**Kick-off: three-phase motor soft starter, 25 A**

Panel builders who fit our contactors keep asking for a soft starter for pumps, fans and conveyors. Direct starting trips their supplies and wears belts and couplings. We plan 20,000 a year.

**Duty**
- Mains 208 to 600 V, 50/60 Hz; 25 A running, 100 A for 10 s at each start, up to 30 starts an hour in a 40 °C cabinet.
- No more than 15 W lost while the motor runs.
- Impulse withstand 6 kV; fault rating 5 kA behind ordinary fuses. A disconnector and fuses stand upstream, so the starter need not isolate.

**Fitting**
- Upright on back plates already drilled for M5 at 80 x 230 mm.
- At most 115 mm wide, 270 mm high and 205 mm deep with the serial bus connection fitted; at most 3 kg, for one fitter.
- Mains at the top, motor at the bottom. Each pole takes one or two stranded copper cables of 2.5 to 70 mm², tightened to 9 N m. A clamped 70 mm² cable must stand a 285 N pull.
- Control supply 100 to 250 V AC; fourteen control connections for 2.5 mm² wire.

**Use**
- Set and read at the front without a laptop. The controls must wipe clean and keep dust out.
- The serial bus is an option that the customer adds without tools.
- A 12 mm test finger must reach no live part from the front and no moving part anywhere.
- A technician replaces worn parts and power parts with hand tools, without soldering.

**Cost**
Factory cost no more than EUR 110.

**Who makes it**
We have our own press shop, machining, plastics moulding, board line and assembly. Regular suppliers cover castings, sheet metal, powder metal, extrusions, springs, fasteners, die-cut goods, labels, heat treatment and plating.

# The design

**Ten hot seconds, then hours of running**

The memo describes two machines. For 10 s the starter controls 100 A, and then it only carries 25 A. Thyristors suit the first job. At 25 A each controlled pole drops about 1 V on a mean current of 22 A, so two poles lose about 45 W, three times the 15 W allowed. I therefore bridge them with relays once the motor is at full voltage. Latching relays need no holding current. But they also stay closed if the control supply fails, and the motor could then run on, or restart unasked when the mains return. Before release the control board must therefore get a store of charge that opens both relays and fires the thyristors until the contacts have parted, so that no arc welds them. The circuit that notices the failure has still to be worked out, and so has the capacitor: the two reset coils alone take 2 x 3 = 6 W, and its size hangs on how long they need that, how far their voltage may sag, and what firing and controller draw meanwhile. The control board in the model has none of this yet.

Controlling all three phases gives more even currents during the ramp, but it takes a third thyristor module, relay, transformer and set of gate drives. An induction motor on three wires starts well enough with two controlled phases. The cost aim decides it: L1 and L3 are controlled, and L2 runs straight through. The price is that the motor stays live on L2 when stopped. The upstream disconnector makes that acceptable, and the instructions say so and tell fitters to open it before they touch the motor's cables.

At 100 A two poles lose about 2 x 90 A x 1.2 V = 220 W, so one start gives 2.2 kJ. I store that heat in aluminium. Two sawn extrusions, 41 x 50 x 110 mm, weigh about 670 g together: 2,200 J / (0.67 kg x 900 J/kg K) = 3.6 K per start. Thirty starts an hour average 18 W, and two 40 mm fans carry that along the fins and out of the top. The sinks are one part used twice. They butt together with paste, so one thermistor near the joint watches both.

**Two cables under one screw**

A 70 mm² strand, three-quarters copper, is about 10.9 mm across. Two of them side by side need a jaw 22 mm wide. With steel walls and play that makes a pocket of nearly 28 mm. Even if the body took the full 115 mm, the poles could stand only about 38 mm apart, leaving 10 mm between pockets. I want an insulated housing screw there that takes 8.6 mm, so the walls beside it would be under 1 mm. So the cables go one behind the busbar and one in front of it, inside a steel cage that floats on the bar. One M10 x 1 screw pulls the cage's floor up behind and pushes a shoe down in front. Each jaw opens 11 mm and the poles stay at 30 mm.

With friction of 0.135, the screw's lead, thread and shoulder take 0.16 + 0.73 + 0.55 = 1.44 mm of effective radius, so 9 N m presses with 6.3 kN. A cage folded from 2.2 mm strip would see 6,300 x 14.8 / 4 = 23,300 N mm in its floor, or 1,900 MPa. Thicker strip takes the room between the poles. I sinter the cage instead, with thin walls and a floor 6 mm thick at its weakest, which brings the stress to 260 MPa.

Loosening the screw too far must not push it out. A tube under each tool hole stops it 5.5 mm behind the front deck, and the shoe is riveted to its 6 mm pin. If 5.1 kN reaches that pin, it sees 180 MPa.

**Copper past the gate plugs**

The bars are 12 x 3 mm copper, stamped and tinned: 100 A / 36 mm² = 2.8 A/mm². The long bar joins two module terminals and must then pass the gate plugs, so it steps sideways and narrows to 8 mm. There it carries 4.2 A/mm², which warms it by less than 1 K in 10 s. The step also brings it within 4 mm of the L2 bar, so L2 wears a heat-shrink sleeve between the terminal housings.

In a 5 kA fault, with a peak of 8.5 kA, bars 30 mm apart push each other with about 480 N/m. Over L2's free 167 mm that bends the bar edgewise with 1.7 N m, or 23 MPa. The step roughly doubles the force over a short length. Even along the whole bar that would give only 50 MPa, and half-hard copper bears 180 MPa before it yields; the drawings have yet to name that temper.

**Depth instead of width**

The 80 mm hole pitch and two sinks lead to a body 90 mm wide. Boards beside it would have 25 mm at most, and a control terminal on its board is already 23 mm high before any wall. So I stack forwards: sinks to 63.5 mm, modules to 93.5, relays to 124.5, firing board at 130, control board at 153 and display board behind the face at 181.5. One board for firing and control would need about 23,100 mm², and the front opening has 14,200.

The control board makes its own isolated 24 V from the control supply, so firing does not depend on the mains voltage. Its fourteen terminals face the top edge.

For the keypad, a laminated membrane would be thinner, but it adds a printed circuit and a tail. The display board is there anyway, so it carries four sprung switches. Moulded caps sit on them under one uncut clear overlay, which wipes clean and has no gap for dust.

The bus connection is a small plug-in adapter. It overhangs the right side, because its cable has to leave somewhere, and makes the width 100.5 mm.

**Closing the case**

At 20,000 a year, moulds pay. Base, middle housing, cover and the two identical terminal housings are PA6-GF30 V0, with draft and cored sections. Busbars and shoes come from dies, and the clamp screws are headed and rolled. The other screws, fans, modules, relays, transformers and display are bought.

Four long screws close the power section. They clamp the terminal housings and press small crush ridges, 0.3 mm proud, onto sinks and fans. I estimate 400 N on the ridges, still to be tested. The cover has four hooks 1 mm thick and 9.2 mm long. They bend 0.55 mm, so the strain is 1.5 x 1 x 0.55 / 9.2² = 1.0%.

Assembly runs from the back forwards:
1. Fans and sinks go into the base, then modules and thermistor.
2. Bars with their transformers follow, then relays and gate plugs.
3. The middle housing comes down, and its clips take the leads.
4. The loaded terminal housings slide in from the ends, with the L2 bar between them, and the long screws go in.
5. Firing board, control board, cover and adapter follow.

Every lead ends in a plug, so the same steps run backwards for service.

**Check against the memo**

- Size with bus adapter: met, 100.5 x 245 x 185.5 mm against 115 x 270 x 205 mm. Mass: met, about 2.5 kg of the 3 kg allowed.
- Back plate: met, 80 x 230 mm, with the mains clamps at the top. The 6.5 mm end of each slot does not pass an M5 head, so the starter cannot be hung on preset screws.
- Cables: to be tested. Both jaws close to 0.5 mm or less, against 2.1 mm for the thin wire, but open to 11 mm, only 0.1 mm more than the thick cable. Loose fine strands at 70 mm² must be twisted tight, and a 2.5 mm² wire must survive the full 6.3 kN.
- 9 N m: to be tested. The cage sees about 300 MPa at most, in the roof beside the thread, and I have still to choose a grade of sintered steel that yields well above that; the plastic pocket that stops it turning is not worked out.
- 285 N pull: to be tested. Two base towers alone would see 44 MPa.
- 25 A, 100 A for 10 s, 30 starts an hour at 40 °C: to be tested.
- 15 W running: to be tested; I estimate 10 W.
- 6 kV impulse: to be tested. The weak place is the 4 mm between the long bar and L2, which relies on the sleeve. IEC 60947-1 asks for 5.5 mm of bare air, so the sleeve, bought for 1 kV, must be proved at 6 kV or give way to a thicker one.
- 5 kA: to be tested. The bars hold, but the thyristors depend on the fuses, whose let-through I²t must first be compared with what thyristors and relay contacts stand.
- Mains range: to be tested. The modules block 1,800 V.
- Control supply: missed. If it fails while the motor runs, nothing opens the relays. The range of 100 to 250 V is still to be tested.
- Fourteen control connections: met, 2 + 5 + 7, all in terminals for 2.5 mm² wire.
- Finger: met. Tool holes are 5 mm, opening to 6.4 at the surface, and the widest grille slot is 5 mm. Empty cable mouths at the ends are not finger-proof. The memo asks that only of the front; for the ends, the instructions warn fitters to switch off upstream before a hand goes near them.
- Front setting: missed so far. Display and four keys are there, but the firmware, with its menu, ramp and protection, is still to be written. Wiping and dust: to be tested.
- Bus added without tools: met, it snaps in. Without it, its port is an open slot 4.6 mm wide, which needs a snap-in blank against dust; the model has none yet.
- Service without soldering: met, but changing a fan means taking off the power cables, both boards, the terminal housings, the L2 bar, the middle housing, and the busbar in front of the fan with its relay.
- Cost: not costed; parts and labour must be priced against the EUR 110 before release. Two controlled phases, repeated sinks and terminal housings, and switches on the display board serve it.

design.py (build123d, millimetres) builds the pieces and their assembly, and ends with product, the parts list, where each made piece names the folder of its shop programs. Its other words: bodies: what moves as one, the first standing still; joins: how the copies of a body hold; joints: a tree, each at 0 in the pose drawn; stops: copies that meet at the end of a range; couples: gears, screws, belts and cables; followers: pushed along until they touch; order: each copy with the way it comes from, and how far; show: about six seconds of the product at work; stands: false if it is held, hung or bolted down; mounted: what a wall, door or bench holds; yearly: how many are made in a year; spec: the ratings, loads, sizes and flows of such a product; tools: tool points with their payload; harnesses: wires and cables with their ends, holds and runs, cut to length. Part 1 of 2:

FILE: design.py
"""Three-phase motor soft starter, 25 A, 208-600 V: two thyristor phases with bypass relays, one phase straight through.

Pieces are drawn with the starter on its back: X across, Y toward the mains end, Z out of the mounting plate.
"""
import math

from build123d import *


WIDTH, HEIGHT, DEPTH = 90, 245, 185.5
WALL, DRAFT, PLAY = 2.5, 0.5, 0.2
SEAM_Z, DECK_Z, FACE_Z = 67, 142.5, 181.5  # fronts of base, middle housing and cover
POLE_PITCH = 30
POLES_X = (-POLE_PITCH, 0, POLE_PITCH)

# Base
TUB_L, FLANGE_T = 215, 9
TUB_ROOM = (WIDTH - 2 * WALL, TUB_L - 2 * WALL)
LIP, LIP_H = (1.1, 200), 2.5  # locates the middle housing
REBATE = (TUB_ROOM[0] + 2 * LIP[0] + PLAY, LIP[1] + PLAY)
FLANGE_CELL, FLANGE_CELL_PITCH = (16.6, 12.5), 18.2
KEYHOLE_X, KEYHOLE_Y, KEYHOLE_D, KEYHOLE_SLOT, KEYHOLE_RISE = 40, 115, 6.5, 5.3, 4  # M5 screws on 80 x 230
GRILLE_ROWS = ((27.5, 34), (56.5, 16))  # middle and length of the slots
GRILLE_FIRST, GRILLE_PITCH, GRILLE_COUNT, GRILLE_SLOT, GRILLE_MIDDLE_SLOT = 6, 4.9, 8, 2.7, 5
TIE_X, TIE_Y, TIE_SEAT_Z, TIE_BOSS_Z = POLE_PITCH / 2, 89, 139.5, 81  # the four long screws
TOWER_D, TOWER_BORE, TOWER_Z, TOWER_DRAFT = 15, 10.5, 73, 1.5
STOP_RIBS_Y, STOP_RIB_Z, SADDLE_Y, WALL_RIBS_Y = (56.1, -56.1, -78.3), 42, 45, (-40, -20, 0, 20, 40)

# Heat sink, fan and thermistor
SINK_W, SINK_L, SINK_H, SINK_BASE, SINK_Z = 41, 110, 50, 16, 63.5
SINK_X = SINK_W / 2  # the sinks butt over their whole sides, with paste: neither can tip, and one thermistor reads both
FIN_COUNT, FIN_ROOT, FIN_TIP, SINK_SKIM = 7, 2.5, 1.6, 0.5
FAN, FAN_T, FAN_X, FAN_Y, FAN_HOLES = 40, 20, 21, -67.2, 32
SADDLE_Z = SINK_Z - SINK_H
SENSOR_X, SENSOR_Y = 10.5, 0
RIDGE, RIDGE_H, CRUSH = (3.4, 1.2), 1, 0.3  # crush ridges that press sinks and fans on their saddles

# Thyristor module of the 20 mm package (93 x 20, two holes 6.3 at 80)
MODULE_W, MODULE_L, MODULE_H, MODULE_FOOT, MODULE_HOLE = 20, 93, 30, 6, 6.3
MODULE_FIXINGS_Y, MODULE_TERMINALS_Y, MODULE_TOP = (40, -40), (25, 5, -15), MODULE_H - 2
GATE_X, GATE_Y, GATE_TAB, GATE_TAB_H, GATE_TAB_PITCH = 6, -29, (0.8, 2.8), 7, 4  # a pair of tabs, DIN 46244, for each thyristor
GATE_PLUG, GATE_PLUG_H, GATE_KEY = (8, 5), 14, (5.4, 1.4)
SINK_TAPS = {5: ([(POLE_PITCH - SINK_X, y) for y in MODULE_FIXINGS_Y], 0.8, 11, 13),  # places, pitch, thread and hole depth
             3: ([(SENSOR_X - SINK_X, SENSOR_Y)], 0.5, 8.5, 10)}

# Busbars, bypass relay and current transformer
BAR_W, BAR_T, BAR_END, BAR_HOLE, BAR_LAP, BAR_CORNER = 12, 3, 101, 5.5, 6, 1.5
BAR_Z = SINK_Z + MODULE_H
TAB_W, TAB_X, TAB_H, TAB_HOLE_Z, SHORT_TAB_Y, LONG_TAB_Y = 14, -11, 25, 17.5, 53, -2
BAY_X, BAY_L, DETOUR_W = -12, 16, 8  # the long bar goes round the gate plug, 8 from its leads
RELAY, RELAY_OFFSET, LUG_T, LUG_W = (30, 40, 22), (7, 0, 2.5), 2, 12
RELAY_Y, LUG_PITCH = (SHORT_TAB_Y + LONG_TAB_Y) / 2, SHORT_TAB_Y - LONG_TAB_Y
CT, CT_Y = (23, 22, 38), 72.3
WASHER_T, NUT_T, SENSOR_LUG_T, SENSOR_WASHER_T = 1.2, 4.7, 0.8, 0.6

# Main clamp for one or two cables of 2.5 to 70 mm2; 9 N m presses with 6.3 kN
CLAMP_Y, CLAMP_OPEN = 93.5, 11
CAGE_WALL, CAGE_FLOOR, CAGE_ROOF, CAGE_W, CAGE_L = 2.2, 6.5, 7.5, 12.6, 15  # W and H inside
CAGE_VEE, GUARD_T, GUARD_H = 0.5, 2.5, 4
SHOE_T, SHOE_W, SHOE_L, SHOE_CORNER, SHOE_HOLE, SHOE_SINK = 2.5, 12.2, 13, 1.5, 6.2, 8.6
CAGE_H, GUARD_Y = 2 * CLAMP_OPEN + BAR_T + SHOE_T, (CAGE_L - GUARD_T) / 2
SCREW_D, SCREW_PITCH, SCREW_L, PIN_D, PIN_L, RIVET_D, RIVET_CONE = 10, 1, 26.5, 6, 2.3, 8, 80
SOCKET_AF, SOCKET_DEPTH = 4.06, 7  # for the 4 mm key of ISO 2936

# Terminal housing
BLOCK_W, BLOCK_IN_Y, BLOCK_OUT_Y, BLOCK_BACK_Z, BLOCK_FRONT_Z = 83.2, 83.5, 106.5, 74.5, 129.5
MOUTH, MOUTHS_Z, CHANNEL_W, CHANNEL_Z = (19, 16.5), (86, 104), 8.6, 87
THROAT, THROATS_Z = (CAGE_W, 11.6), (87.8, 102.2)  # where the mouths meet the open jaws
WEB_T, CAGE_POCKET, GUARD_SLOT = 2, (CAGE_W + 2 * CAGE_WALL + 1.4, CAGE_L + 1.4), (CAGE_W + 1, GUARD_T + 0.4)
SLOT_PLAYS = (1.4, 0.4, 1.4)  # the outer bars stand where their modules put them
CAGE_SEAT_Z = BAR_Z - CLAMP_OPEN - CAGE_FLOOR
PANEL, PANEL_Z, RELIEF_DEPTH = (8, 23), 100.5, 3.3
BLOCK_GROOVES, BLOCK_GROOVE_W = ((115.5, 2), (122.7, 7.4)), 79  # middle and height

# Middle housing
MIDDLE_L, SILL_Z, CHEEK_Z, CHEEK_R, NOSE_L, NOSE_DROP, DECK_R = 207, 71.5, 83, 3, 7, 1.8, 1.8
MIDDLE_ROOM, OPENING, CATCH_Z = (WIDTH - 2 * WALL, MIDDLE_L - 4), (84.8, 168), 133.5
CLAMP_SPOTS = [(x, y) for x in POLES_X for y in (-CLAMP_Y, CLAMP_Y)]
SCREW_RIM_D, SCREW_RIM_Z = 9, 137
TOOL_HOLE, TOOL_MOUTH, TEE_Y = 5, 6.4, 98
RELEASE_WINDOW, RELEASE_Y, RELEASE_Z = (2.4, 9.5), 86.1, 132
SEAL_EYE, SEAL_SLOT, SEAL_EYE_Z, STEP, STEP_X = (8, 4.4), (5.4, 1.2), (132, 138.5), (21, 7), 17.5
POST_X, POST_D, FIRING_POST_Y, CONTROL_POST_Y = 37.5, 7, 51, 60

# Boards
PCB_T, BOARD_HOLE = 1.6, 3.2
FIRING_BOARD, FIRING_ENDS, FIRING_Z, GATE_NOTCH, GATE_NOTCH_Y = (83, 110), (62, 134), 130, (8, 12), -39
CONTROL_BOARD, CONTROL_Z, RIBBON_SLOT, RIBBON_X, RIBBON_Y = (82, 156), 153, (8, 25), 21, -22  # the slot passes the keyed plug
DISPLAY_BOARD, DISPLAY_Y, DISPLAY_TOP_Z = (78, 82), 12, 174
DISPLAY_SCREWS = ((-35.5, 49), (35.5, 49), (-20, -24), (20, -24))
PLUG_Y, CT_PLUG_X, FAN_PLUG_X, COIL_PLUG_X = 61, 20, 22, 3
FIRING_HEADER, CONTROL_HEADER, KEYPAD_HEADER, DISPLAY_HEADER = (-4.5, RIBBON_Y), (31, RIBBON_Y), (8, -40), (8, -25)
GATE_HEADER, GATE_PAIRS = (32, -25), 12.5

# Clips and ways of the leads
CLIP, CLIP_H, CLIP_ROOT, CLIP_MOUTH, CLIP_LEAD_IN, SLEEVE_BORE, PAIR_BORE = 6, 4, 1.5, 1.6, 3.6, 2.5, 2.3
CLIP_Y, CLIP_PITCH, CT_CLIP_X, GATE_CLIP_X = 80, 4.5, 27, 40
ARM_Y, ARM_Z, ARM_T, ARM_DRAFT, ARM_CLIP_Y, FAN_CLIP_X = 81.5, BAR_Z + CLIP_H, 2.2, 3, 75, SENSOR_X + CLIP_PITCH
ARMS = ((-FAN_CLIP_X, CLIP + 4), (FAN_CLIP_X - CLIP_PITCH / 2, CLIP + CLIP_PITCH + 4))  # middle and width at the root
COIL_LEAD_X, COIL_LEAD_Y, COIL_LEAD_Z = POLE_PITCH + TAB_X + RELAY_OFFSET[0] - RELAY[0] / 2, 35, 120
SENSOR_LEAD_Y, SENSOR_LEAD_Z, ARCH_Z, GATE_ARCH_X = -12, 2, 146, 34
RIBBON_L, PANEL_TAIL_L, PANEL_LOOP_L, PANEL_LOOP_Y = 52, 55, 95, 19
PANEL_TIE, TIE_SLOT, TIE_SLOT_PITCH = (-14, 3), (3.6, 1.6), 5  # for a cable tie 2.5 wide

# Front cover
COVER_W, COVER_L, COVER_WALL, RIM_L, RIM_T = 88.7, 164.5, 2, 170.6, 2
TOP_DROP, BOTTOM_DROP = 1.2, 2.2
GROOVES_Y, GROOVE_W, GROOVE_DEPTH = (56.3, -34.3, -57.3), 1.2, 0.6
HOOK_X, HOOK_W, HOOK_SPAN, HOOK_BARB, HOOK_NOSE, HOOK_PLAY = 38.5, 5.5, 170.4, 0.7, 2.3, 0.15
COVER_HOOK, ADAPTER_HOOK, TAG_HOOK = (1, 90), (1.3, 45), (0.8, 45)  # thickness and angle of the catch face
WELL, WELL_WALL, WELL_Z = (HOOK_W + 1.1, 2.8), 1.2, 130.7  # a closed well in the middle housing for each hook
WELL_Y = (HOOK_SPAN - WELL[1]) / 2
CONTROL_Y = 71.2
CONTROL_BLOCKS = ((-35.7, 2, 6.35, 5), (-13, 5, 6.35, 5), (22.8, 7, 5.08, 4))  # middle, ways, pitch, tool hole
ENTRY_ROWS = ((162.5, 9), (170, 3), (174.7, 3.4))
SUPPLY_RELIEF = (DECK_Z, 178.5, (1.6, 14.5), [(COVER_WALL - COVER_W / 2, CONTROL_Y)])  # beside the supply terminal
VENT_X, VENT_Z = 21.5, 152.5
GRIP_X, GRIP_PITCH, GRIP_COUNT = 38.7, 1.5, (5, 59)
TAG, TAG_AT, TAG_Z = (20, 7, 1.2), (29, -64), 180.2
TAG_PORT, NAIL_NOTCH = (5.4, 5), (3, 4)
LABEL, LABEL_Y = (67, 21), -45.8

# Keypad
FILM, FILM_Y, FILM_T, OVERLAY_T = (68.4, 88.6), 11, 0.35, 0.15
FILM_Z = FACE_Z - OVERLAY_T - FILM_T
WINDOW, WINDOW_Y = (60.5, 30), 25.5
LAMPS = [(x, 46) for x in (-29, -13.8, 0, 21)]
LAMP_WINDOW = (3.4, 2.2)
KEY, KEY_X, KEY_Y, KEY_WALL, KEY_FLOAT, KEY_FLANGE, KEY_TRAVEL = 18, 22, -8.5, 1.5, 0.4, 0.7, 0.5
KEY_BACK = -KEY_FLOAT - 1
ARROW_W, ARROW_SIDE, ARROW_CROWN, ARROW_STEM_Y = 22.6, 10.5, 13.3, 6.5
SWITCHES = {"exit": (-KEY_X, KEY_Y), "select": (KEY_X, KEY_Y), "up": (0, KEY_Y + ARROW_STEM_Y), "down": (0, KEY_Y - ARROW_STEM_Y)}
SWITCH_BODY_H, SWITCH_H = 3.5, 5
CEILING_Z = FACE_Z - COVER_WALL

# Bus adapter, measured from its pins on the cover's face
PORT_AT, PORT, PORT_DEPTH = (39.5, LABEL_Y), (4.6, 17.8), 9
ADAPTER_X0, ADAPTER_STEP_X, ADAPTER_X1, ADAPTER_L, ADAPTER_BACK, ADAPTER_WALL = -4.5, 4.8, 15.5, 22, -7.5, 1.2
ADAPTER_ROOF = DEPTH - FACE_Z - ADAPTER_WALL
ADAPTER_BOARD, ADAPTER_SEAT, BEAD_H = (17.2, 14.4, 1), ADAPTER_ROOF - 1, 0.3
BUS_L, BUS_NOSE_H, BUS_PITCH, BUS_X, PIN_PITCH = 17, 5.5, 2.54, 10.2, 2.54

CENTRE = ((0, 0),)
END = Plane.XZ  # sketches on the ends: X across, Y depth; offsets count toward the motor end


def corners(x, y):
    return [(i * x, j * y) for i in (-1, 1) for j in (-1, 1)]


def pair(x, y):
    return [(-x, y), (x, y)]


def ways(middle, count, pitch):
    return [middle + (k - (count - 1) / 2) * pitch for k in range(count)]


def pad(start, end, size, spots=CENTRE, taper=DRAFT, plane=Plane.XY, mode=Mode.ADD):
    """Sketches a rectangle or a diameter at each spot on level start, and extrudes it to level end, narrowing by taper."""
    with BuildPart(mode=Mode.PRIVATE) as feature:
        with BuildSketch():
            Rectangle(*size) if isinstance(size, tuple) else Circle(size / 2)
        extrude(amount=abs(end - start), taper=taper)
    way = Rot(180 if end < start else 0, 0, 0)
    with Locations(*[plane.location * Pos(x, y, start) * way for x, y in spots]):
        add(feature.part, mode=mode)


def pocket(*sizes, **options):
    pad(*sizes, mode=Mode.SUBTRACT, **options)


def rounded(points):
    """A polygon through corners given as x, y and radius."""
    with BuildSketch() as polygon:
        Polygon(*[p[:2] for p in points], align=None)
        for radius in sorted({p[2] for p in points} - {0}):
            fillet([polygon.vertices().sort_by_distance(p[:2])[0] for p in points if p[2] == radius], radius)
    return polygon.sketch


def strip(plane, path, thickness, radius, width):
    """Sheet bent along the middle line path, with that inside radius."""
    with BuildSketch(plane) as section:
        with BuildLine():
            FilletPolyline(path, radius=radius + thickness / 2)
        trace(line_width=thickness)
    extrude(section.sketch, width / 2, dir=plane.z_dir, both=True)


def hooks(spots_x, width, opening, root_z, edge_z, thickness, angle):
    """Snap hooks that hang from root_z at both ends of an opening; their barbs spring out just behind its edge.

    A square catch face locks; a sloped one lets go when it is pulled.
    """
    back_y, catch_z = opening / 2 - HOOK_PLAY, edge_z - PLAY
    crest_y, crest_z, tip_z = back_y + HOOK_BARB, catch_z - HOOK_BARB / math.tan(math.radians(angle)), catch_z - HOOK_NOSE
    for x in spots_x:
        with BuildSketch(Plane.YZ.offset(x)) as section:
            Polygon((back_y, root_z), (back_y - thickness - 0.1, root_z), (back_y - thickness + 0.1, tip_z),
                    (back_y, tip_z), (crest_y, crest_z - 0.4), (crest_y, crest_z), (back_y, catch_z), align=None)
            mirror(about=Plane.YZ)
        extrude(section.sketch, width / 2, both=True)


def make_base():
    with BuildPart() as base:
        pad(SEAM_Z, 0, (WIDTH, HEIGHT + 1))
        with BuildSketch(Plane.YZ):  # the flanges fall away a little, for the slides
            Polygon((TUB_L / 2, FLANGE_T), (HEIGHT / 2 + 1, FLANGE_T - 0.3), (HEIGHT / 2 + 1, SEAM_Z), (TUB_L / 2, SEAM_Z), align=None)
            mirror(about=Plane.YZ)
        extrude(amount=WIDTH, both=True, mode=Mode.SUBTRACT)
        pocket(SEAM_Z, WALL, TUB_ROOM)
        fillet(base.edges().filter_by_position(Axis.Z, WALL - PLAY, WALL + PLAY), 1)
        pocket(SEAM_Z, SEAM_Z - LIP_H - PLAY, REBATE)
        # Keyholes for M5 screws
        with BuildSketch():
            with Locations(*corners(KEYHOLE_X, KEYHOLE_Y)):
                SlotCenterToCenter(KEYHOLE_RISE, KEYHOLE_SLOT + PLAY, rotation=90)
        extrude(amount=FLANGE_T, taper=DRAFT, mode=Mode.SUBTRACT)
        pocket(0, FLANGE_T, KEYHOLE_D, [(x, y - KEYHOLE_RISE / 2) for x, y in corners(KEYHOLE_X, KEYHOLE_Y)])
        for side in (-1, 1):
            through = side * TUB_L / 2, side * (TUB_L / 2 - 2 * WALL)
            for z, length in GRILLE_ROWS:
                slots = [spot for k in range(GRILLE_COUNT) for spot in pair(GRILLE_FIRST + k * GRILLE_PITCH, z)]
                pocket(*through, (GRILLE_SLOT, length), slots, taper=1, plane=END)
                pocket(*through, (GRILLE_MIDDLE_SLOT, length), [(0, z)], taper=1, plane=END)
        # Cells that core out the flanges
        cell_y = (TUB_L + FLANGE_CELL[1]) / 2
        pocket(0, FLANGE_T - 3, FLANGE_CELL, [(x, y) for x in ways(0, 4, FLANGE_CELL_PITCH) for y in (-cell_y, cell_y)], taper=1)
        # Hollow towers for the long screws; a web behind a bar of the grille braces each against the cables' pull
        ties = corners(TIE_X, TIE_Y)
        web_l = TUB_L / 2 - 1 - TIE_Y
        pad(WALL, TOWER_Z, TOWER_D, ties, taper=TOWER_DRAFT)
        pad(WALL, SEAM_Z - 1, (2.1, web_l), corners(GRILLE_FIRST + 1.5 * GRILLE_PITCH, TIE_Y + web_l / 2))
        pad(TOWER_Z, TIE_BOSS_Z, CHANNEL_W - 2 * PLAY, ties)
        pocket(0, SEAM_Z - 1, TOWER_BORE, ties, taper=TOWER_DRAFT)
        pocket(TIE_BOSS_Z, SEAM_Z + 1, 3.2, ties, taper=0.25)
        # Saddles, stops and guides of heat sinks and fans
        pad(WALL, SADDLE_Z, (WIDTH - 4, 1.8), [(0, y) for y in (SADDLE_Y, -SADDLE_Y, FAN_Y)])
        pad(WALL, STOP_RIB_Z, (5, 2), [(x, y) for x in ways(0, 3, SINK_W - 0.5) for y in STOP_RIBS_Y])
        pad(WALL, SINK_Z, (2.7, 2), [spot for y in WALL_RIBS_Y for spot in pair(SINK_W + 1.3, y)])
        pad(WALL, STOP_RIB_Z, (2.4, 1.8), pair(FAN_X + FAN / 2 + 1.3, FAN_Y))
        pad(WALL, 2 * SADDLE_Z, (1.8, FAN_T + 2), [(0, FAN_Y)])
    return base.part


def release_tunnels(side):
    size = (RELEASE_WINDOW[0], CATCH_Z - WELL_Z)
    return side * WIDTH / 2, side * (HOOK_X - WELL[0] / 2), size, pair(RELEASE_Y, (CATCH_Z + WELL_Z) / 2)


def lead_clips(start, end, spots, angle, bore=SLEEVE_BORE, root=CLIP_ROOT):
    """Keyhole clips between two levels: a lead is squeezed in sideways through the mouth. root lengthens the back."""
    with BuildPart(mode=Mode.PRIVATE) as clip:
        pad(start, end, (CLIP, CLIP + root), [(0, root / 2)])
        pocket(end, start, bore)
        pocket(end, start, (CLIP_MOUTH, CLIP), [(0, -CLIP / 2)])
        pocket(end, start, CLIP_LEAD_IN, [(0, -(CLIP + CLIP_MOUTH) / 2)])
    with Locations(*[Pos(x, y) * Rot(0, 0, angle) for x, y in spots]):
        add(clip.part)


ARM_RELIEFS = [(FIRING_Z, ARM_Z, (width + 4, 14), [(x, ARM_T + 7 - ARM_Y)], ARM_DRAFT) for x, width in ARMS]  # the room in front of each arm's clips


def make_middle_housing():
    end_y, under_deck, lintel_z, ties = MIDDLE_L / 2, DECK_Z - WALL, BLOCK_FRONT_Z + PLAY, corners(TIE_X, TIE_Y)
    with BuildPart() as housing:
        pad(SEAM_Z, DECK_Z, (WIDTH, MIDDLE_L))
        with BuildSketch(Plane.YZ):  # the decks curve away at both ends
            with BuildLine():
                nose = TangentArc((end_y - NOSE_L, DECK_Z), (end_y, DECK_Z - NOSE_DROP), tangent=(1, 0))
                Polyline(nose @ 1, (end_y, DECK_Z + 1), (end_y - NOSE_L, DECK_Z + 1), nose @ 0)
            make_face()
            mirror(about=Plane.YZ)
        extrude(amount=WIDTH, both=True, mode=Mode.SUBTRACT)
        fillet([e for e in housing.edges() if e.center().Z > under_deck and abs(e.center().X) > POST_X], DECK_R)
        pad(SEAM_Z, DECK_Z, (WIDTH, RIM_L))
        pad(SEAM_Z, CHEEK_Z, (WIDTH, TUB_L))
        fillet([e for e in housing.edges().filter_by(Axis.X) if e.center().Z > SILL_Z and abs(e.center().Y) > BLOCK_OUT_Y], CHEEK_R)
        pocket(SEAM_Z, under_deck, MIDDLE_ROOM)
        pocket(SEAM_Z, lintel_z, (WIDTH - 2 * WALL, HEIGHT))
        pad(SEAM_Z, SEAM_Z - LIP_H, LIP, pair((TUB_ROOM[0] + LIP[0]) / 2, 0))
        # Sills with ledges for the terminal housings, and forked lugs that guide phase barriers
        pad(SEAM_Z, SILL_Z, (WIDTH, TUB_L))
        pad(SILL_Z, BLOCK_BACK_Z, (14, WALL), corners(TIE_X, TUB_ROOM[1] / 2))
        pad(SILL_Z, BLOCK_BACK_Z + 4, (5.4, 3), corners(TIE_X, TUB_L / 2 - 1.8))
        pocket(BLOCK_BACK_Z + 4, BLOCK_BACK_Z + 1.5, (1.6, 4), corners(TIE_X, TUB_L / 2 - 1.8))
        pocket(SEAM_Z, CHEEK_Z, TUB_ROOM)
        for side in (-1, 1):
            # Sealing eye and the steps beside it
            pad(*SEAL_EYE_Z, SEAL_EYE, [(0, side * (end_y - 0.5))])
            pocket(*SEAL_EYE_Z[::-1], SEAL_SLOT, [(0, side * (end_y + 0.1))])
            pocket(-side * end_y, -side * (end_y - 1.1), STEP, pair(STEP_X, lintel_z), plane=END)
            # Skirt between the clamps and the boards
            pad(under_deck, FIRING_Z, (WIDTH - 4, 2.2), [(0, side * (OPENING[1] / 2 + 0.8))])
        # Key holes in tubes that keep the live clamp screws 5.5 behind the deck; T-slots for phase barriers
        pad(under_deck, SCREW_RIM_Z, SCREW_RIM_D, CLAMP_SPOTS)
        pocket(DECK_Z, SCREW_RIM_Z, TOOL_HOLE, CLAMP_SPOTS)
        pocket(DECK_Z, DECK_Z - 1.2, TOOL_MOUTH, CLAMP_SPOTS)
        pocket(DECK_Z, under_deck, (4.5, 1.6), corners(TIE_X, TEE_Y))
        pocket(DECK_Z, under_deck, (1.3, end_y - TEE_Y), corners(TIE_X, (end_y + TEE_Y) / 2))
        # Sleeves that insulate the long screws from the poles
        pad(under_deck, TIE_SEAT_Z - WALL, 11, ties)
        pad(TIE_SEAT_Z - WALL, TIE_BOSS_Z + WEB_T, CHANNEL_W - 2 * PLAY, ties)
        pocket(DECK_Z, TIE_SEAT_Z, 7.9, ties)
        pocket(TIE_SEAT_Z, TIE_BOSS_Z, 5.1, ties)
        # The front opening
        pocket(DECK_Z, FIRING_Z, OPENING)
        # Each release window leads to a hook's barb, in a well that is walled off from the clamps
        pad(lintel_z, under_deck, (WELL[0] + 2 * WELL_WALL, WELL[1] + WELL_WALL), corners(HOOK_X, WELL_Y - WELL_WALL / 2))
        pad(under_deck, lintel_z, (WELL[0] + 2 * WELL_WALL, RELEASE_WINDOW[0] + 2 * WELL_WALL), corners(HOOK_X, RELEASE_Y))
        pocket(DECK_Z, WELL_Z, WELL, corners(HOOK_X, WELL_Y))
        for side in (-1, 1):
            pocket(side * WIDTH / 2, side * (WIDTH / 2 - 1.8), RELEASE_WINDOW, pair(RELEASE_Y, RELEASE_Z), plane=Plane.YZ)
            pocket(*release_tunnels(side), plane=Plane.YZ)
        # Ribs whose ridges the long screws crush on heat sinks and fans
        rib_x = WIDTH / 2 - 4.7
        for y, top in ((FIRING_POST_Y, SINK_Z), (-FIRING_POST_Y, SINK_Z), (FAN_Y, SADDLE_Z + FAN)):
            pad(FIRING_Z, SEAM_Z, (6.4, 2.6), pair(rib_x, y))
            pad(SEAM_Z, top - CRUSH + RIDGE_H, (4.5, 1.5), pair(rib_x - 0.4, y))
            pad(top - CRUSH + RIDGE_H, top - CRUSH, RIDGE, pair(rib_x - 0.8, y), taper=25)
        # Board posts; the webs of the tall ones also stop the current transformers
        low, tall = corners(POST_X, FIRING_POST_Y), corners(POST_X, CONTROL_POST_Y)
        pad(FIRING_Z, FIRING_Z - 11, POST_D, low + tall)
        for end in (CHEEK_Z, under_deck):
            pad(FIRING_Z, end, (4, 2.2), corners(POST_X + 4, CONTROL_POST_Y))
        pad(FIRING_Z, CONTROL_Z, POST_D, tall)
        pocket(FIRING_Z - 11, CONTROL_Z - 11, 3.4, tall)
        pocket(FIRING_Z, FIRING_Z - 9, 2.4, low)
        pocket(CONTROL_Z, CONTROL_Z - 9, 2.4, tall)
        # Two arms whose clips hold the leads of fans and thermistor where they pass between the live bars
        for (x, width), relief in zip(ARMS, ARM_RELIEFS):
            pad(FIRING_Z, FIRING_Z + CLIP_H, (width, CLIP), [(x, ARM_T - CLIP / 2 - ARM_Y)])
            pad(FIRING_Z, ARM_Z, (width, 2 * CLIP), [(x, CLIP - ARM_Y)], taper=ARM_DRAFT)
            pocket(*relief)
        lead_clips(ARM_Z, BAR_Z, [*pair(FAN_CLIP_X, -ARM_CLIP_Y), (SENSOR_X, -ARM_CLIP_Y)], 180)
        # Clips that hold the leads of transformers, relays and gates off the firing board's edges
        lead_clips(FIRING_Z, FIRING_Z + CLIP_H, pair(CT_CLIP_X, CLIP_Y), 0)
        for side, angle in ((1, 0), (-1, 180)):
            lead_clips(FIRING_Z, FIRING_Z + CLIP_H, [(side * COIL_PLUG_X, side * CLIP_Y)], angle)
            gates = [(side * GATE_CLIP_X, side * y) for y in ways(GATE_NOTCH_Y, 2, CLIP_PITCH)]
            lead_clips(FIRING_Z, FIRING_Z - WALL, gates, angle - 90, PAIR_BORE, root=0)
    return housing.part


# Channels between the poles, from the back and from the front; the web that they leave steps away from the bars at the long screws
REAR_CHANNELS = ((BLOCK_BACK_Z, TIE_BOSS_Z, (CHANNEL_W, 30), pair(TIE_X, 0)), (BLOCK_BACK_Z, CHANNEL_Z, (CHANNEL_W, 12), pair(TIE_X, 9)))
FRONT_CHANNELS = ((BLOCK_FRONT_Z, CHANNEL_Z + WEB_T, (CHANNEL_W, 20), pair(TIE_X, -2.5)),
                  (BLOCK_FRONT_Z, TIE_BOSS_Z + WEB_T, (CHANNEL_W, 12), pair(TIE_X, -5)))


def make_terminal_housing():
    """Its origin lies under the middle clamp's axis."""
    inner, outer = BLOCK_IN_Y - CLAMP_Y, BLOCK_OUT_Y - CLAMP_Y
    with BuildPart() as block:
        pad(BLOCK_FRONT_Z, BLOCK_BACK_Z, (BLOCK_W, outer - inner), [(0, (outer + inner) / 2)])
        # Pockets that guide the cages, and slots with a lead-in for the bars
        pocket(BLOCK_FRONT_Z, CAGE_SEAT_Z, CAGE_POCKET, [(x, 0) for x in POLES_X])
        pocket(CAGE_SEAT_Z, BLOCK_BACK_Z, GUARD_SLOT, [(x, GUARD_Y) for x in POLES_X])
        for x, play in zip(POLES_X, SLOT_PLAYS):
            bar = [(x, BAR_Z + BAR_T / 2)]
            pocket(-inner, 0, (BAR_W + play, BAR_T + play), bar, plane=END)
            pocket(-inner, -inner - 1.5, (BAR_W + play + 2, BAR_T + play + 2), bar, taper=35, plane=END)
        for sizes in REAR_CHANNELS + FRONT_CHANNELS:
            pocket(*sizes)
        pocket(TIE_BOSS_Z + WEB_T, TIE_BOSS_Z, 4.3, pair(TIE_X, TIE_Y - CLAMP_Y))
        # Two funnel mouths a pole, panels between them, grooves in front
        for x in POLES_X:
            for mouth_z, throat_z in zip(MOUTHS_Z, THROATS_Z):
                for y, z, size in ((outer, mouth_z, MOUTH), (CAGE_L / 2, throat_z, THROAT)):
                    with BuildSketch(END.offset(-y)), Locations((x, z)):
                        Rectangle(*size)
                loft(mode=Mode.SUBTRACT)
        pocket(-outer, RELIEF_DEPTH - outer, PANEL, pair(TIE_X, PANEL_Z), taper=1, plane=END)
        for z, height in BLOCK_GROOVES:
            pocket(-outer, RELIEF_DEPTH - outer, (BLOCK_GROOVE_W, height), [(0, z)], taper=1, plane=END)
    return block.part


def cover_form(inset):
    """The cover's drafted block, its face falling away at both ends; with inset, the room inside."""
    end_y, face = COVER_L / 2, FACE_Z - inset
    with BuildPart() as form:
        with BuildSketch(Plane.YZ):
            Polygon((-end_y, DECK_Z), (end_y, DECK_Z), (end_y, face - TOP_DROP), (GROOVES_Y[0], face),
                    (GROOVES_Y[2], face), (-end_y, face - BOTTOM_DROP), align=None)
        extrude(amount=WIDTH, both=True)
        pad(DECK_Z, DEPTH, (COVER_W - 2 * inset, COVER_L - 2 * inset), mode=Mode.INTERSECT)
        fillet([e for e in form.edges() if e.center().Z > DISPLAY_TOP_Z and abs(e.center().X) > POST_X], 0.8)
    return form.part


def square_outline(grow=0):
    with BuildSketch() as outline:
        RectangleRounded(KEY + 2 * grow, KEY + 2 * grow, max(1.5 + grow, 0.5))
    return outline.sketch


def arrows_outline(grow=0):
    """The barrel that the up and down keys fill together."""
    x, y, crown = ARROW_W / 2 + grow, ARROW_SIDE + 0.6 * grow, ARROW_CROWN + grow
    with BuildSketch() as outline:
        with BuildLine():
            for side in (1, -1):
                Line((side * x, -side * y), (side * x, side * y))
                ThreePointArc((side * x, side * y), (0, side * crown), (-side * x, side * y))
        make_face()
    return outline.sketch


def key_openings(grow):
    with BuildSketch() as openings:
        with Locations(*pair(KEY_X, KEY_Y)):
            add(square_outline(grow))
        with Locations((0, KEY_Y)):
            add(arrows_outline(grow))
    return openings.sketch


def make_front_cover():
    through_top = -COVER_L / 2, -COVER_L / 2 + 2 * COVER_WALL
    with BuildPart() as cover:
        add(cover_form(0))
        pad(DECK_Z, DECK_Z + RIM_T, (COVER_W, RIM_L))
        add(cover_form(COVER_WALL), mode=Mode.SUBTRACT)
        pocket(*SUPPLY_RELIEF)
        # Hooks; a blade in the release window meets the bevelled side of the barb and wedges it out
        hooks((-HOOK_X, HOOK_X), HOOK_W, HOOK_SPAN, DECK_Z, CATCH_Z, *COVER_HOOK)
        with BuildSketch(Plane.XY.offset(CATCH_Z)), Locations(*corners(HOOK_X + HOOK_W / 2, HOOK_SPAN / 2 + HOOK_BARB)):
            Polygon((1.4, 0), (0, 0.8), (-1.4, 0), (0, -0.8))
        extrude(amount=WELL_Z - CATCH_Z, mode=Mode.SUBTRACT)
        # Three grooves over the face and down the sides
        pocket(FACE_Z, FACE_Z - GROOVE_DEPTH, (WIDTH, GROOVE_W), [(0, y) for y in GROOVES_Y])
        pocket(FACE_Z, DECK_Z, (2, GROOVE_W), [spot for y in GROOVES_Y for spot in pair(COVER_W / 2, y)])
        # Control terminals: tool holes in the face, wire entries and vents above
        for middle, count, pitch, hole in CONTROL_BLOCKS:
            row = ways(middle, count, pitch)
            pocket(FACE_Z, CEILING_Z - 2, hole, [(x, CONTROL_Y) for x in row])
            for z, height in ENTRY_ROWS:
                pocket(*through_top, (hole + PLAY, height), [(x, z) for x in row], plane=END)
        pocket(*through_top, 1.6, pair(VENT_X, VENT_Z), plane=END)
        # Seats of keypad film, rating label and tag; openings for display, lamps and keys
        pocket(FACE_Z, FILM_Z, (FILM[0] + 2 * PLAY, GROOVES_Y[0] - GROOVES_Y[1]), [(0, FILM_Y)])
        pocket(FACE_Z, FACE_Z - 0.2, (LABEL[0], GROOVES_Y[1] - GROOVES_Y[2]), [(0, LABEL_Y)])
        pocket(FACE_Z, TAG_Z, (TAG[0] + 2 * PLAY, TAG[1] + 2 * PLAY), [TAG_AT])
        notch = [(TAG_AT[0] + TAG[0] / 2, TAG_AT[1])]  # lets a nail under the tag
        pad(CEILING_Z, CEILING_Z - 1.2, (NAIL_NOTCH[0] + 4, NAIL_NOTCH[1] + 2), notch)
        pocket(FACE_Z, TAG_Z - 0.6, NAIL_NOTCH, notch)
        pocket(FACE_Z, CEILING_Z, (WINDOW[0] + 1.5, WINDOW[1] + 1.5), [(0, WINDOW_Y)])
        pocket(FACE_Z, CEILING_Z, 3.6, LAMPS)
        with BuildSketch(Plane.XY.offset(CEILING_Z)):
            add(key_openings(PLAY))
        extrude(amount=COVER_WALL, mode=Mode.SUBTRACT)
        # Ports for the hooks of adapter and tag, and the display board's bosses
        for size, spot in ((PORT, PORT_AT), (TAG_PORT, TAG_AT)):
            pad(CEILING_Z, FACE_Z - PORT_DEPTH, (size[0] + 3, size[1] + 3), [spot])
            pocket(FACE_Z, FACE_Z - PORT_DEPTH, size, [spot])
        pad(CEILING_Z, DISPLAY_TOP_Z, 5, DISPLAY_SCREWS)
        pocket(DISPLAY_TOP_Z, CEILING_Z, 1.8, DISPLAY_SCREWS)
        # Dimpled grips beside the keypad
        dimples = [(x, y) for side in (-GRIP_X, GRIP_X) for x in ways(side, GRIP_COUNT[0], GRIP_PITCH)
                   for y in ways(FILM_Y, GRIP_COUNT[1], GRIP_PITCH)]
        pocket(FACE_Z, FACE_Z - 0.3, (1, 1), dimples, taper=20)
    return cover.part


def make_keypad_film():
    with BuildPart() as film:
        with BuildSketch():
            with Locations((0, FILM_Y)):
                RectangleRounded(*FILM, 0.5)
            with Locations((0, WINDOW_Y)):
                RectangleRounded(*WINDOW, 0.5, mode=Mode.SUBTRACT)
            with Locations(*LAMPS):
                RectangleRounded(*LAMP_WINDOW, 0.5, mode=Mode.SUBTRACT)
            add(key_openings(1), mode=Mode.SUBTRACT)
        extrude(amount=FILM_T)
    return film.part


def make_keypad_overlay():  # one clear, uncut skin over keys, lamps and display
    with BuildPart() as overlay:
        with BuildSketch(), Locations((0, FILM_Y)):
            RectangleRounded(*FILM, 0.5)
        extrude(amount=OVERLAY_T)
    return overlay.part


def key_cap(outline, stem_y, halved=False):
    """A hollow cap between overlay and switch; its flange stands clear, so a tall switch only lifts it. z = 0 is the cover's ceiling."""
    top = COVER_WALL - OVERLAY_T
    with BuildPart() as key:
        for grow, start, end, mode in ((KEY_FLANGE, KEY_BACK, -KEY_FLOAT, Mode.ADD), (0, -KEY_FLOAT, top, Mode.ADD),
                                       (-KEY_WALL, KEY_BACK, top - KEY_WALL, Mode.SUBTRACT)):
            with BuildSketch(Plane.XY.offset(start)):
                add(outline(grow))
                if halved:
                    with Locations((0, PLAY - min(grow, 0))):
                        Rectangle(2 * ARROW_W, ARROW_W, align=(Align.CENTER, Align.MAX), mode=Mode.SUBTRACT)
            extrude(amount=end - start, taper=1, mode=mode)
        chamfer(key.faces().sort_by(Axis.Z)[-1].edges(), 0.3)
        pad(top - KEY_WALL, DISPLAY_TOP_Z + SWITCH_H - CEILING_Z, 2, [(0, stem_y)])
    return key.part


def make_square_key():
    return key_cap(square_outline, 0)


def make_arrow_key():
    return key_cap(arrows_outline, ARROW_STEM_Y, halved=True)


def make_marker_tag():
    with BuildPart() as tag:
        pad(0, TAG[2], TAG[:2], taper=0)
        chamfer(tag.edges().group_by(Axis.Z)[-1], 0.2)
        hooks((0,), TAG_PORT[0] - 2 * PLAY, TAG_PORT[1], 0, FACE_Z - PORT_DEPTH - TAG_Z, *TAG_HOOK)
    return tag.part


def span(x0, x1, length):
    """Size and spot of a rectangle from x0 to x1."""
    return (x1 - x0, length), [((x0 + x1) / 2, 0)]


ADAPTER_ROOMS = (  # from the back: the inside, the step that wraps the cover's edge, the terminal's notch
    (ADAPTER_ROOF, *span(ADAPTER_X0 + ADAPTER_WALL, ADAPTER_X1 - ADAPTER_WALL, ADAPTER_L - 2 * ADAPTER_WALL)),
    (0, *span(2 * ADAPTER_X0, ADAPTER_STEP_X, 2 * ADAPTER_L)),
    (ADAPTER_BACK + BUS_NOSE_H + PLAY, *span(BUS_X, ADAPTER_X1 + 1, BUS_L + 2 * PLAY)))


def make_adapter_shell():
    with BuildPart() as shell:
        pad(ADAPTER_BACK, DEPTH - FACE_Z, *span(ADAPTER_X0, ADAPTER_X1, ADAPTER_L))
        fillet(shell.edges().group_by(Axis.Z)[-1], 0.7)
        for sizes in ADAPTER_ROOMS:
            pocket(ADAPTER_BACK, *sizes)
        pocket(DEPTH - FACE_Z, DEPTH - FACE_Z - 0.2, (0.8, 2 * ADAPTER_L), [(ADAPTER_STEP_X - 0.5, 0)], taper=30)
        # Ribs that leave room for the board's solder tails; hooks and their roots
        pad(ADAPTER_ROOF, ADAPTER_SEAT, (0.7, ADAPTER_BOARD[1] - 2), [(x, 0) for x in (0, *ways(BUS_X, 2, 5))])
        pad(ADAPTER_ROOF, 0, (PORT[0], 3), [(0, y) for y in ways(0, 2, ADAPTER_BOARD[1] + 3.3)])
        hooks((0,), PORT[0] - 2 * PLAY, PORT[1], 0, -PORT_DEPTH, *ADAPTER_HOOK)
    return shell.part


def make_adapter_lid():
    with BuildPart() as lid:
        pad(0, -1.5, *span(ADAPTER_STEP_X, ADAPTER_X1, ADAPTER_L))
        pad(0, 1.2, (7, 0.9), [(BUS_X, y) for y in ways(0, 2, ADAPTER_L - 2 * ADAPTER_WALL - 1)])  # locating tongues
        pad(0, BEAD_H, (8, 0.6), [(BUS_X, y) for y in ways(0, 2, ADAPTER_L - ADAPTER_WALL)], taper=35)  # beads that melt in the weld
    return lid.part


def sink_section():
    """Corners of the extruded section as x, z and radius; z = 0 is the face that carries the module."""
    points = [(SINK_W / 2, SINK_SKIM, 0.4), (-SINK_W / 2, SINK_SKIM, 0.4)]
    for x in ways(0, FIN_COUNT, (SINK_W - FIN_TIP) / (FIN_COUNT - 1)):
        points += [(x - FIN_ROOT / 2, -SINK_BASE, 1.5), (x - FIN_TIP / 2, -SINK_H, 0.5),
                   (x + FIN_TIP / 2, -SINK_H, 0.5), (x + FIN_ROOT / 2, -SINK_BASE, 1.5)]
    return points[:2] + points[3:-1]  # the two sides are flat


def make_heat_sink():
    with BuildPart() as sink:
        with BuildSketch(END):
            add(rounded(sink_section()))
        extrude(amount=SINK_L / 2, both=True)
        split(bisect_by=Plane.XY, keep=Keep.BOTTOM)
        for thread, (spots, pitch, thread_depth, hole_depth) in SINK_TAPS.items():
            with Locations(*spots):
                CounterBoreHole((thread - pitch) / 2, thread / 2, thread_depth, hole_depth)
    return sink.part


SHORT_BAR = {"start": MODULE_TERMINALS_Y[0] - BAR_LAP, "end": BAR_END, "holes": MODULE_TERMINALS_Y[:1], "tab": SHORT_TAB_Y, "detour": False}
LONG_BAR = {"start": -BAR_END, "end": MODULE_TERMINALS_Y[1] + BAR_LAP, "holes": MODULE_TERMINALS_Y[1:], "tab": LONG_TAB_Y, "detour": True}


def bar_sides(sizes, tab_x):
    """Corners of a phase bar as x, y and radius: up its outer side, and down the inner one, where the tab reaches to tab_x."""
    def step_out(to_x, from_x, middle, length):
        return [(from_x, middle - length / 2), (to_x, middle - length / 2), (to_x, middle + length / 2), (from_x, middle + length / 2)]

    x = BAR_W / 2
    bay = step_out(BAY_X, x, GATE_Y, BAY_L) if sizes["detour"] else []
    detour = step_out(BAY_X - DETOUR_W, -x, GATE_Y, BAY_L + 2 * DETOUR_W) if sizes["detour"] else []
    outer = [(x, sizes["start"]), *bay, (x, sizes["end"])]
    inner = [(-x, sizes["start"]), *detour, *step_out(tab_x, -x, sizes["tab"], TAB_W), (-x, sizes["end"])]
    return [[(u, v, 0 if u == tab_x else BAR_CORNER) for u, v in side] for side in (outer, inner[::-1])]


def phase_bar(sizes):
    middle_x = TAB_X - BAR_T / 2
    outer, inner = bar_sides(sizes, TAB_X + BAR_T)
    with BuildPart() as bar:
        with BuildSketch():
            add(rounded(outer + inner))
            with Locations(*[(0, y) for y in sizes["holes"]]):
                Circle(BAR_HOLE / 2, mode=Mode.SUBTRACT)
        extrude(amount=BAR_T)
        strip(END.offset(-sizes["tab"]), [(-BAR_W / 2, BAR_T / 2), (middle_x, BAR_T / 2), (middle_x, TAB_H)], BAR_T, BAR_T, TAB_W)
        pocket(TAB_X, TAB_X - BAR_T, BAR_HOLE, [(sizes["tab"], TAB_HOLE_Z)], taper=0, plane=Plane.YZ)
    return bar.part


def make_short_bar():  # on the module's common terminal
    return phase_bar(SHORT_BAR)


def make_long_bar():  # joins the other two terminals, so that the thyristors lie opposed
    return phase_bar(LONG_BAR)


def make_through_bar():
    with BuildPart() as bar:
        pad(0, BAR_T, (BAR_W, 2 * BAR_END), taper=0)
    return bar.part


def make_clamp_cage():  # z = 0 is the edge of the floor, whose shallow V gathers a thin cable
    x = CAGE_W / 2
    with BuildPart() as cage:
        with BuildSketch(END):
            with Locations((0, -CAGE_FLOOR)):
                RectangleRounded(CAGE_W + 2 * CAGE_WALL, CAGE_FLOOR + CAGE_H + CAGE_ROOF, 2, align=(Align.CENTER, Align.MIN))
            add(rounded([(0, -CAGE_VEE, 2), (x, 0, 0.3), (x, CAGE_H, 0.5), (-x, CAGE_H, 0.5), (-x, 0, 0.3)]), mode=Mode.SUBTRACT)
        extrude(amount=CAGE_L / 2, both=True)
        pad(-CAGE_FLOOR, -CAGE_FLOOR - GUARD_H, (CAGE_W, GUARD_T), [(0, GUARD_Y)], taper=0)  # shuts the mouth behind the closing floor
        pocket(CAGE_H, CAGE_H + CAGE_ROOF, SCREW_D, taper=0)  # M10 x 1
    return cage.part


def make_clamp_shoe():  # the screw's shoulder presses it on the front cable, and its riveted pin lifts it
    with BuildPart() as shoe:
        with BuildSketch():
            RectangleRounded(SHOE_W, SHOE_L, SHOE_CORNER)
        extrude(amount=-SHOE_T)
        with Locations(shoe.faces().sort_by(Axis.Z)[0]):
            CounterSinkHole(SHOE_HOLE / 2, SHOE_SINK / 2, counter_sink_angle=RIVET_CONE)
    return shoe.part


def make_clamp_screw(riveted=True):
    """M10 x 1: it leaves 1.3 beside it in the cage, where no cable gets past."""
    with BuildPart() as screw:
        pad(0, -PIN_L, PIN_D, taper=0)
        pad(-PIN_L, 0, RIVET_D, taper=RIVET_CONE / 2)
        if not riveted:  # the plain pin of the same volume
            pad(0, -screw.part.volume / (math.pi * PIN_D**2 / 4), PIN_D, taper=0, mode=Mode.REPLACE)
        pad(0, SCREW_L, SCREW_D, taper=0)
        with BuildSketch(Plane.XY.offset(SCREW_L)):
            RegularPolygon(SOCKET_AF / 2, 6, major_radius=False)
        extrude(amount=-SOCKET_DEPTH, mode=Mode.SUBTRACT)
    return screw.part


def make_firing_board():
    with BuildPart() as board:
        with BuildSketch() as outline:
            Rectangle(*FIRING_BOARD)
            Rectangle(*FIRING_ENDS)
            with Locations(*[(side * FIRING_BOARD[0] / 2, side * GATE_NOTCH_Y) for side in (-1, 1)]):
                Rectangle(*GATE_NOTCH, mode=Mode.SUBTRACT)
            fillet(outline.vertices(), 1)
        extrude(amount=PCB_T)
        with Locations(*corners(POST_X, FIRING_POST_Y)):
            Hole(BOARD_HOLE / 2)
    return board.part


def make_control_board():
    with BuildPart() as board:
        with BuildSketch():
            Rectangle(*CONTROL_BOARD)
            with Locations((RIBBON_X, RIBBON_Y)):
                RectangleRounded(*RIBBON_SLOT, 1, mode=Mode.SUBTRACT)
        extrude(amount=PCB_T)
        with Locations(*corners(POST_X, CONTROL_POST_Y)):
            Hole(BOARD_HOLE / 2)
    return board.part


def make_display_board():
    with BuildPart() as board:
        pad(0, PCB_T, DISPLAY_BOARD, [(0, DISPLAY_Y)], taper=0)
        with Locations(*DISPLAY_SCREWS):
            Hole(1.25)
        with BuildSketch(), Locations(PANEL_TIE), GridLocations(TIE_SLOT_PITCH, 0, 2, 1):
            SlotOverall(*TIE_SLOT, rotation=90)
        extrude(amount=PCB_T, mode=Mode.SUBTRACT)
    return board.part


def make_adapter_board():
    with BuildPart() as board:
        pad(0, ADAPTER_BOARD[2], ADAPTER_BOARD[:2], [((ADAPTER_X0 + ADAPTER_X1) / 2, 0)], taper=0)
    return board.part

# Bought parts

def make_thyristor_module():
    terminals = [(0, y) for y in MODULE_TERMINALS_Y]
    with BuildPart() as module:
        pad(0, MODULE_FOOT, (MODULE_W, MODULE_L), taper=0)
        pad(MODULE_FOOT, MODULE_TOP, (MODULE_W, 67), taper=0)
        pad(MODULE_TOP, MODULE_H, (BAR_W, 2 * BAR_LAP), terminals, taper=0)
        pad(MODULE_TOP, MODULE_TOP + GATE_TAB_H, GATE_TAB, [tab for x in ways(GATE_X, 2, GATE_TAB_PITCH) for tab in pair(x, GATE_Y)], taper=0)
        pad(MODULE_TOP, MODULE_TOP + GATE_TAB_H, GATE_KEY, [(0, GATE_Y)], taper=0)
        pocket(MODULE_H, MODULE_H - 10, 5, terminals, taper=0)
        with Locations(*[(0, y) for y in MODULE_FIXINGS_Y]):
            Hole(MODULE_HOLE / 2)
    return module.part


def make_gate_plug():  # its groove takes the module's key, so the cathode lies inside and the gate outside
    with BuildPart() as plug:
        pad(0, GATE_PLUG_H, GATE_PLUG, taper=0)
        pocket(0, GATE_TAB_H + 1, GATE_TAB, pair(GATE_TAB_PITCH / 2, 0), taper=0)
        pocket(0, GATE_PLUG_H, (GATE_KEY[0] + 2 * PLAY, GATE_KEY[1] + 2 * PLAY), [(-GATE_X, 0)], taper=0)
    return plug.part


def make_bypass_relay():  # its origin lies between the lugs' holes, on their contact face
    with BuildPart() as relay:
        with Locations(RELAY_OFFSET):
            Box(*RELAY)
        pad(0, LUG_T, (LUG_PITCH + LUG_W, LUG_W), taper=0, plane=Plane.YZ)
        pocket(0, LUG_T, BAR_HOLE, pair(LUG_PITCH / 2, 0), taper=0, plane=Plane.YZ)
    return relay.part


def make_current_transformer():
    with BuildPart() as transformer:
        Box(*CT)
        fillet(transformer.edges().filter_by(Axis.Y), 2)
        Box(BAR_W + 0.5, CT[1], BAR_T + 0.5, mode=Mode.SUBTRACT)
    return transformer.part


def make_bar_sleeve():
    with BuildPart() as sleeve:
        with BuildSketch(END):
            RectangleRounded(BAR_W + 1.4, BAR_T + 1.4, 0.7)
            Rectangle(BAR_W, BAR_T, mode=Mode.SUBTRACT)
        extrude(amount=BLOCK_IN_Y, both=True)
    return sleeve.part


def make_fan():  # blows along z
    with BuildPart() as fan:
        with BuildSketch():
            RectangleRounded(FAN, FAN, 1.5)
            Circle(FAN / 2 - 1, mode=Mode.SUBTRACT)
            Circle(FAN / 4)
            with PolarLocations(14.3, 7):
                Rectangle(10, 1.5, rotation=15)
            with GridLocations(FAN_HOLES, FAN_HOLES, 2, 2):
                Circle(1.7, mode=Mode.SUBTRACT)
        extrude(amount=FAN_T / 2, both=True)
    return fan.part


def make_thermistor():
    with BuildPart() as sensor:
        pad(0, SENSOR_LUG_T, (7, 10), [(0, -1.5)], taper=0)
        pad(0, 4, (4, 7), [(0, -8.5)], taper=0)
        Hole(1.6)
    return sensor.part


def make_control_terminal(count, pitch):
    row = ways(0, count, pitch)
    with BuildPart() as block:
        pad(0, 21.5, (count * pitch, 12.5), taper=0)
        pocket(21.5, 18, pitch - 1.5, [(x, 0) for x in row], taper=0)
        pocket(18, 17, (pitch - 2, 0.7), [(x, 0) for x in row], taper=0)
        pocket(-6.25, 2, (pitch - 2, 6), [(x, ENTRY_ROWS[0][0] - CONTROL_Z - PCB_T) for x in row], taper=0, plane=END)
    return block.part


def make_display():
    with BuildPart() as display:
        pad(0, CEILING_Z - DISPLAY_TOP_Z - PLAY, (WINDOW[0] + 5.5, WINDOW[1] + 4), taper=0)
        pad(0, FILM_Z - DISPLAY_TOP_Z - 0.1, (WINDOW[0] + 1, WINDOW[1] + 1), taper=0)
    return display.part


def make_lamp():
    with BuildPart() as lamp:
        pad(0, 2.5, 3.8, taper=0)
        pad(2.5, FILM_Z - DISPLAY_TOP_Z - 0.1, 3, taper=0)
        fillet(lamp.edges().sort_by(Axis.Z)[-1], 0.6)
    return lamp.part


def make_switch_body():
    with BuildPart() as body:
        pad(0, SWITCH_BODY_H, (6, 6), taper=0)
        pocket(SWITCH_BODY_H, 1.5 - KEY_TRAVEL, 3.6, taper=0)
    return body.part


def make_switch_plunger():
    with BuildPart() as plunger:
        pad(1.5, SWITCH_H, 3.5, taper=0)
    return plunger.part


def make_bus_terminal():
    nose_z = ADAPTER_BACK + BUS_NOSE_H / 2
    with BuildPart() as terminal:
        pad(ADAPTER_BACK, ADAPTER_SEAT - ADAPTER_BOARD[2], (7.6, BUS_L), [(BUS_X, 0)], taper=0)
        pad(BUS_X, ADAPTER_X1 + 0.5, (BUS_L, BUS_NOSE_H), [(0, nose_z)], taper=0, plane=Plane.YZ)
        entries = [(y, nose_z) for pole in ways(0, 3, 2 * BUS_PITCH) for y in ways(pole, 2, 2.1)]
        pocket(ADAPTER_X1 + 0.5, BUS_X, 1.7, entries, taper=0, plane=Plane.YZ)
    return terminal.part


def make_port_header():
    with BuildPart() as header:
        pad(0, FACE_Z - CONTROL_Z - PCB_T - 2, (0.64, 0.64), [(0, y) for y in ways(0, 3, PIN_PITCH)], taper=0)
        for z in (0, 16):
            pad(z, z + 2.5, (PIN_PITCH, 3 * PIN_PITCH), taper=0)
    return header.part


def make_port_socket():
    with BuildPart() as socket:
        pad(0, -8.5, (PIN_PITCH, 3 * PIN_PITCH), taper=0)
        pocket(-8.5, -1.5, (0.64, 0.64), [(0, y) for y in ways(0, 3, PIN_PITCH)], taper=0)
    return socket.part


def make_screw(d, length, head_d, head_h, tapping=False):
    """A pan head screw: a machine screw with a cross recess, or a pointed one for plastics with a star recess."""
    with BuildPart() as screw:
        pad(0, head_h, head_d, taper=0)
        fillet(screw.edges().sort_by(Axis.Z)[-1], 0.45 * head_h)
        point = 0.8 * d if tapping else 0.12 * d
        pad(0, point - length, d, taper=0)
        pad(point - length, -length, d, taper=26.5 if tapping else 45)
        with BuildSketch(Plane.XY.offset(head_h)):
            for angle in range(0, 180, 60 if tapping else 90):
                SlotOverall(0.55 * head_d, 0.13 * head_d, rotation=angle)
        extrude(amount=-0.6 * head_h, mode=Mode.SUBTRACT)
    return screw.part


def make_spring_washer(bore, d, thickness):  # drawn pressed flat
    with BuildPart() as washer:
        pad(0, thickness, d, taper=0)
        Hole(bore / 2)
    return washer.part


def make_nut():
    with BuildPart() as nut:
        with BuildSketch():
            RegularPolygon(4, 6, major_radius=False)
        extrude(amount=NUT_T)
        Hole(2.5)
    return nut.part


# Places. The second phase and the motor end are the first ones turned half round.
UPRIGHT = Pos(0, 0, HEIGHT / 2) * Rot(90, 0, 0)
HALVES = [UPRIGHT, UPRIGHT * Rot(0, 0, 180)]
PHASES = [half * Pos(POLE_PITCH, 0, BAR_Z) for half in HALVES]
CLAMPS = [half * Pos(x, CLAMP_Y, BAR_Z) for half in HALVES for x in POLES_X]
FIXINGS = [phase * Pos(0, y, MODULE_FOOT - MODULE_H) for phase in PHASES for y in MODULE_FIXINGS_Y]
LAPS = [phase * Pos(0, y, BAR_T) for phase in PHASES for y in MODULE_TERMINALS_Y]
LUGS = [phase * Pos(TAB_X + LUG_T, y, TAB_HOLE_Z) * Rot(0, 90, 0) for phase in PHASES for y in (SHORT_TAB_Y, LONG_TAB_Y)]
GATES = [phase * Pos(0, GATE_Y, MODULE_TOP - MODULE_H) * Rot(0, 0, angle) * Pos(GATE_X, 0) for phase in PHASES for angle in (0, 180)]
ADAPTER = UPRIGHT * Pos(*PORT_AT, FACE_Z)
FRONT, BACK, UP, DOWN, RIGHT, LEFT = [0, -1, 0], [0, 1, 0], [0, 0, 1], [0, 0, -1], [1, 0, 0], [-1, 0, 0]


def at(x, y, z):
    return UPRIGHT * Pos(x, y, z)


if __name__ == "__main__":
    sink, fan, module, relay = make_heat_sink(), make_fan(), make_thyristor_module(), make_bypass_relay()
    short_bar, long_bar, transformer, gate_plug = make_short_bar(), make_long_bar(), make_current_transformer(), make_gate_plug()
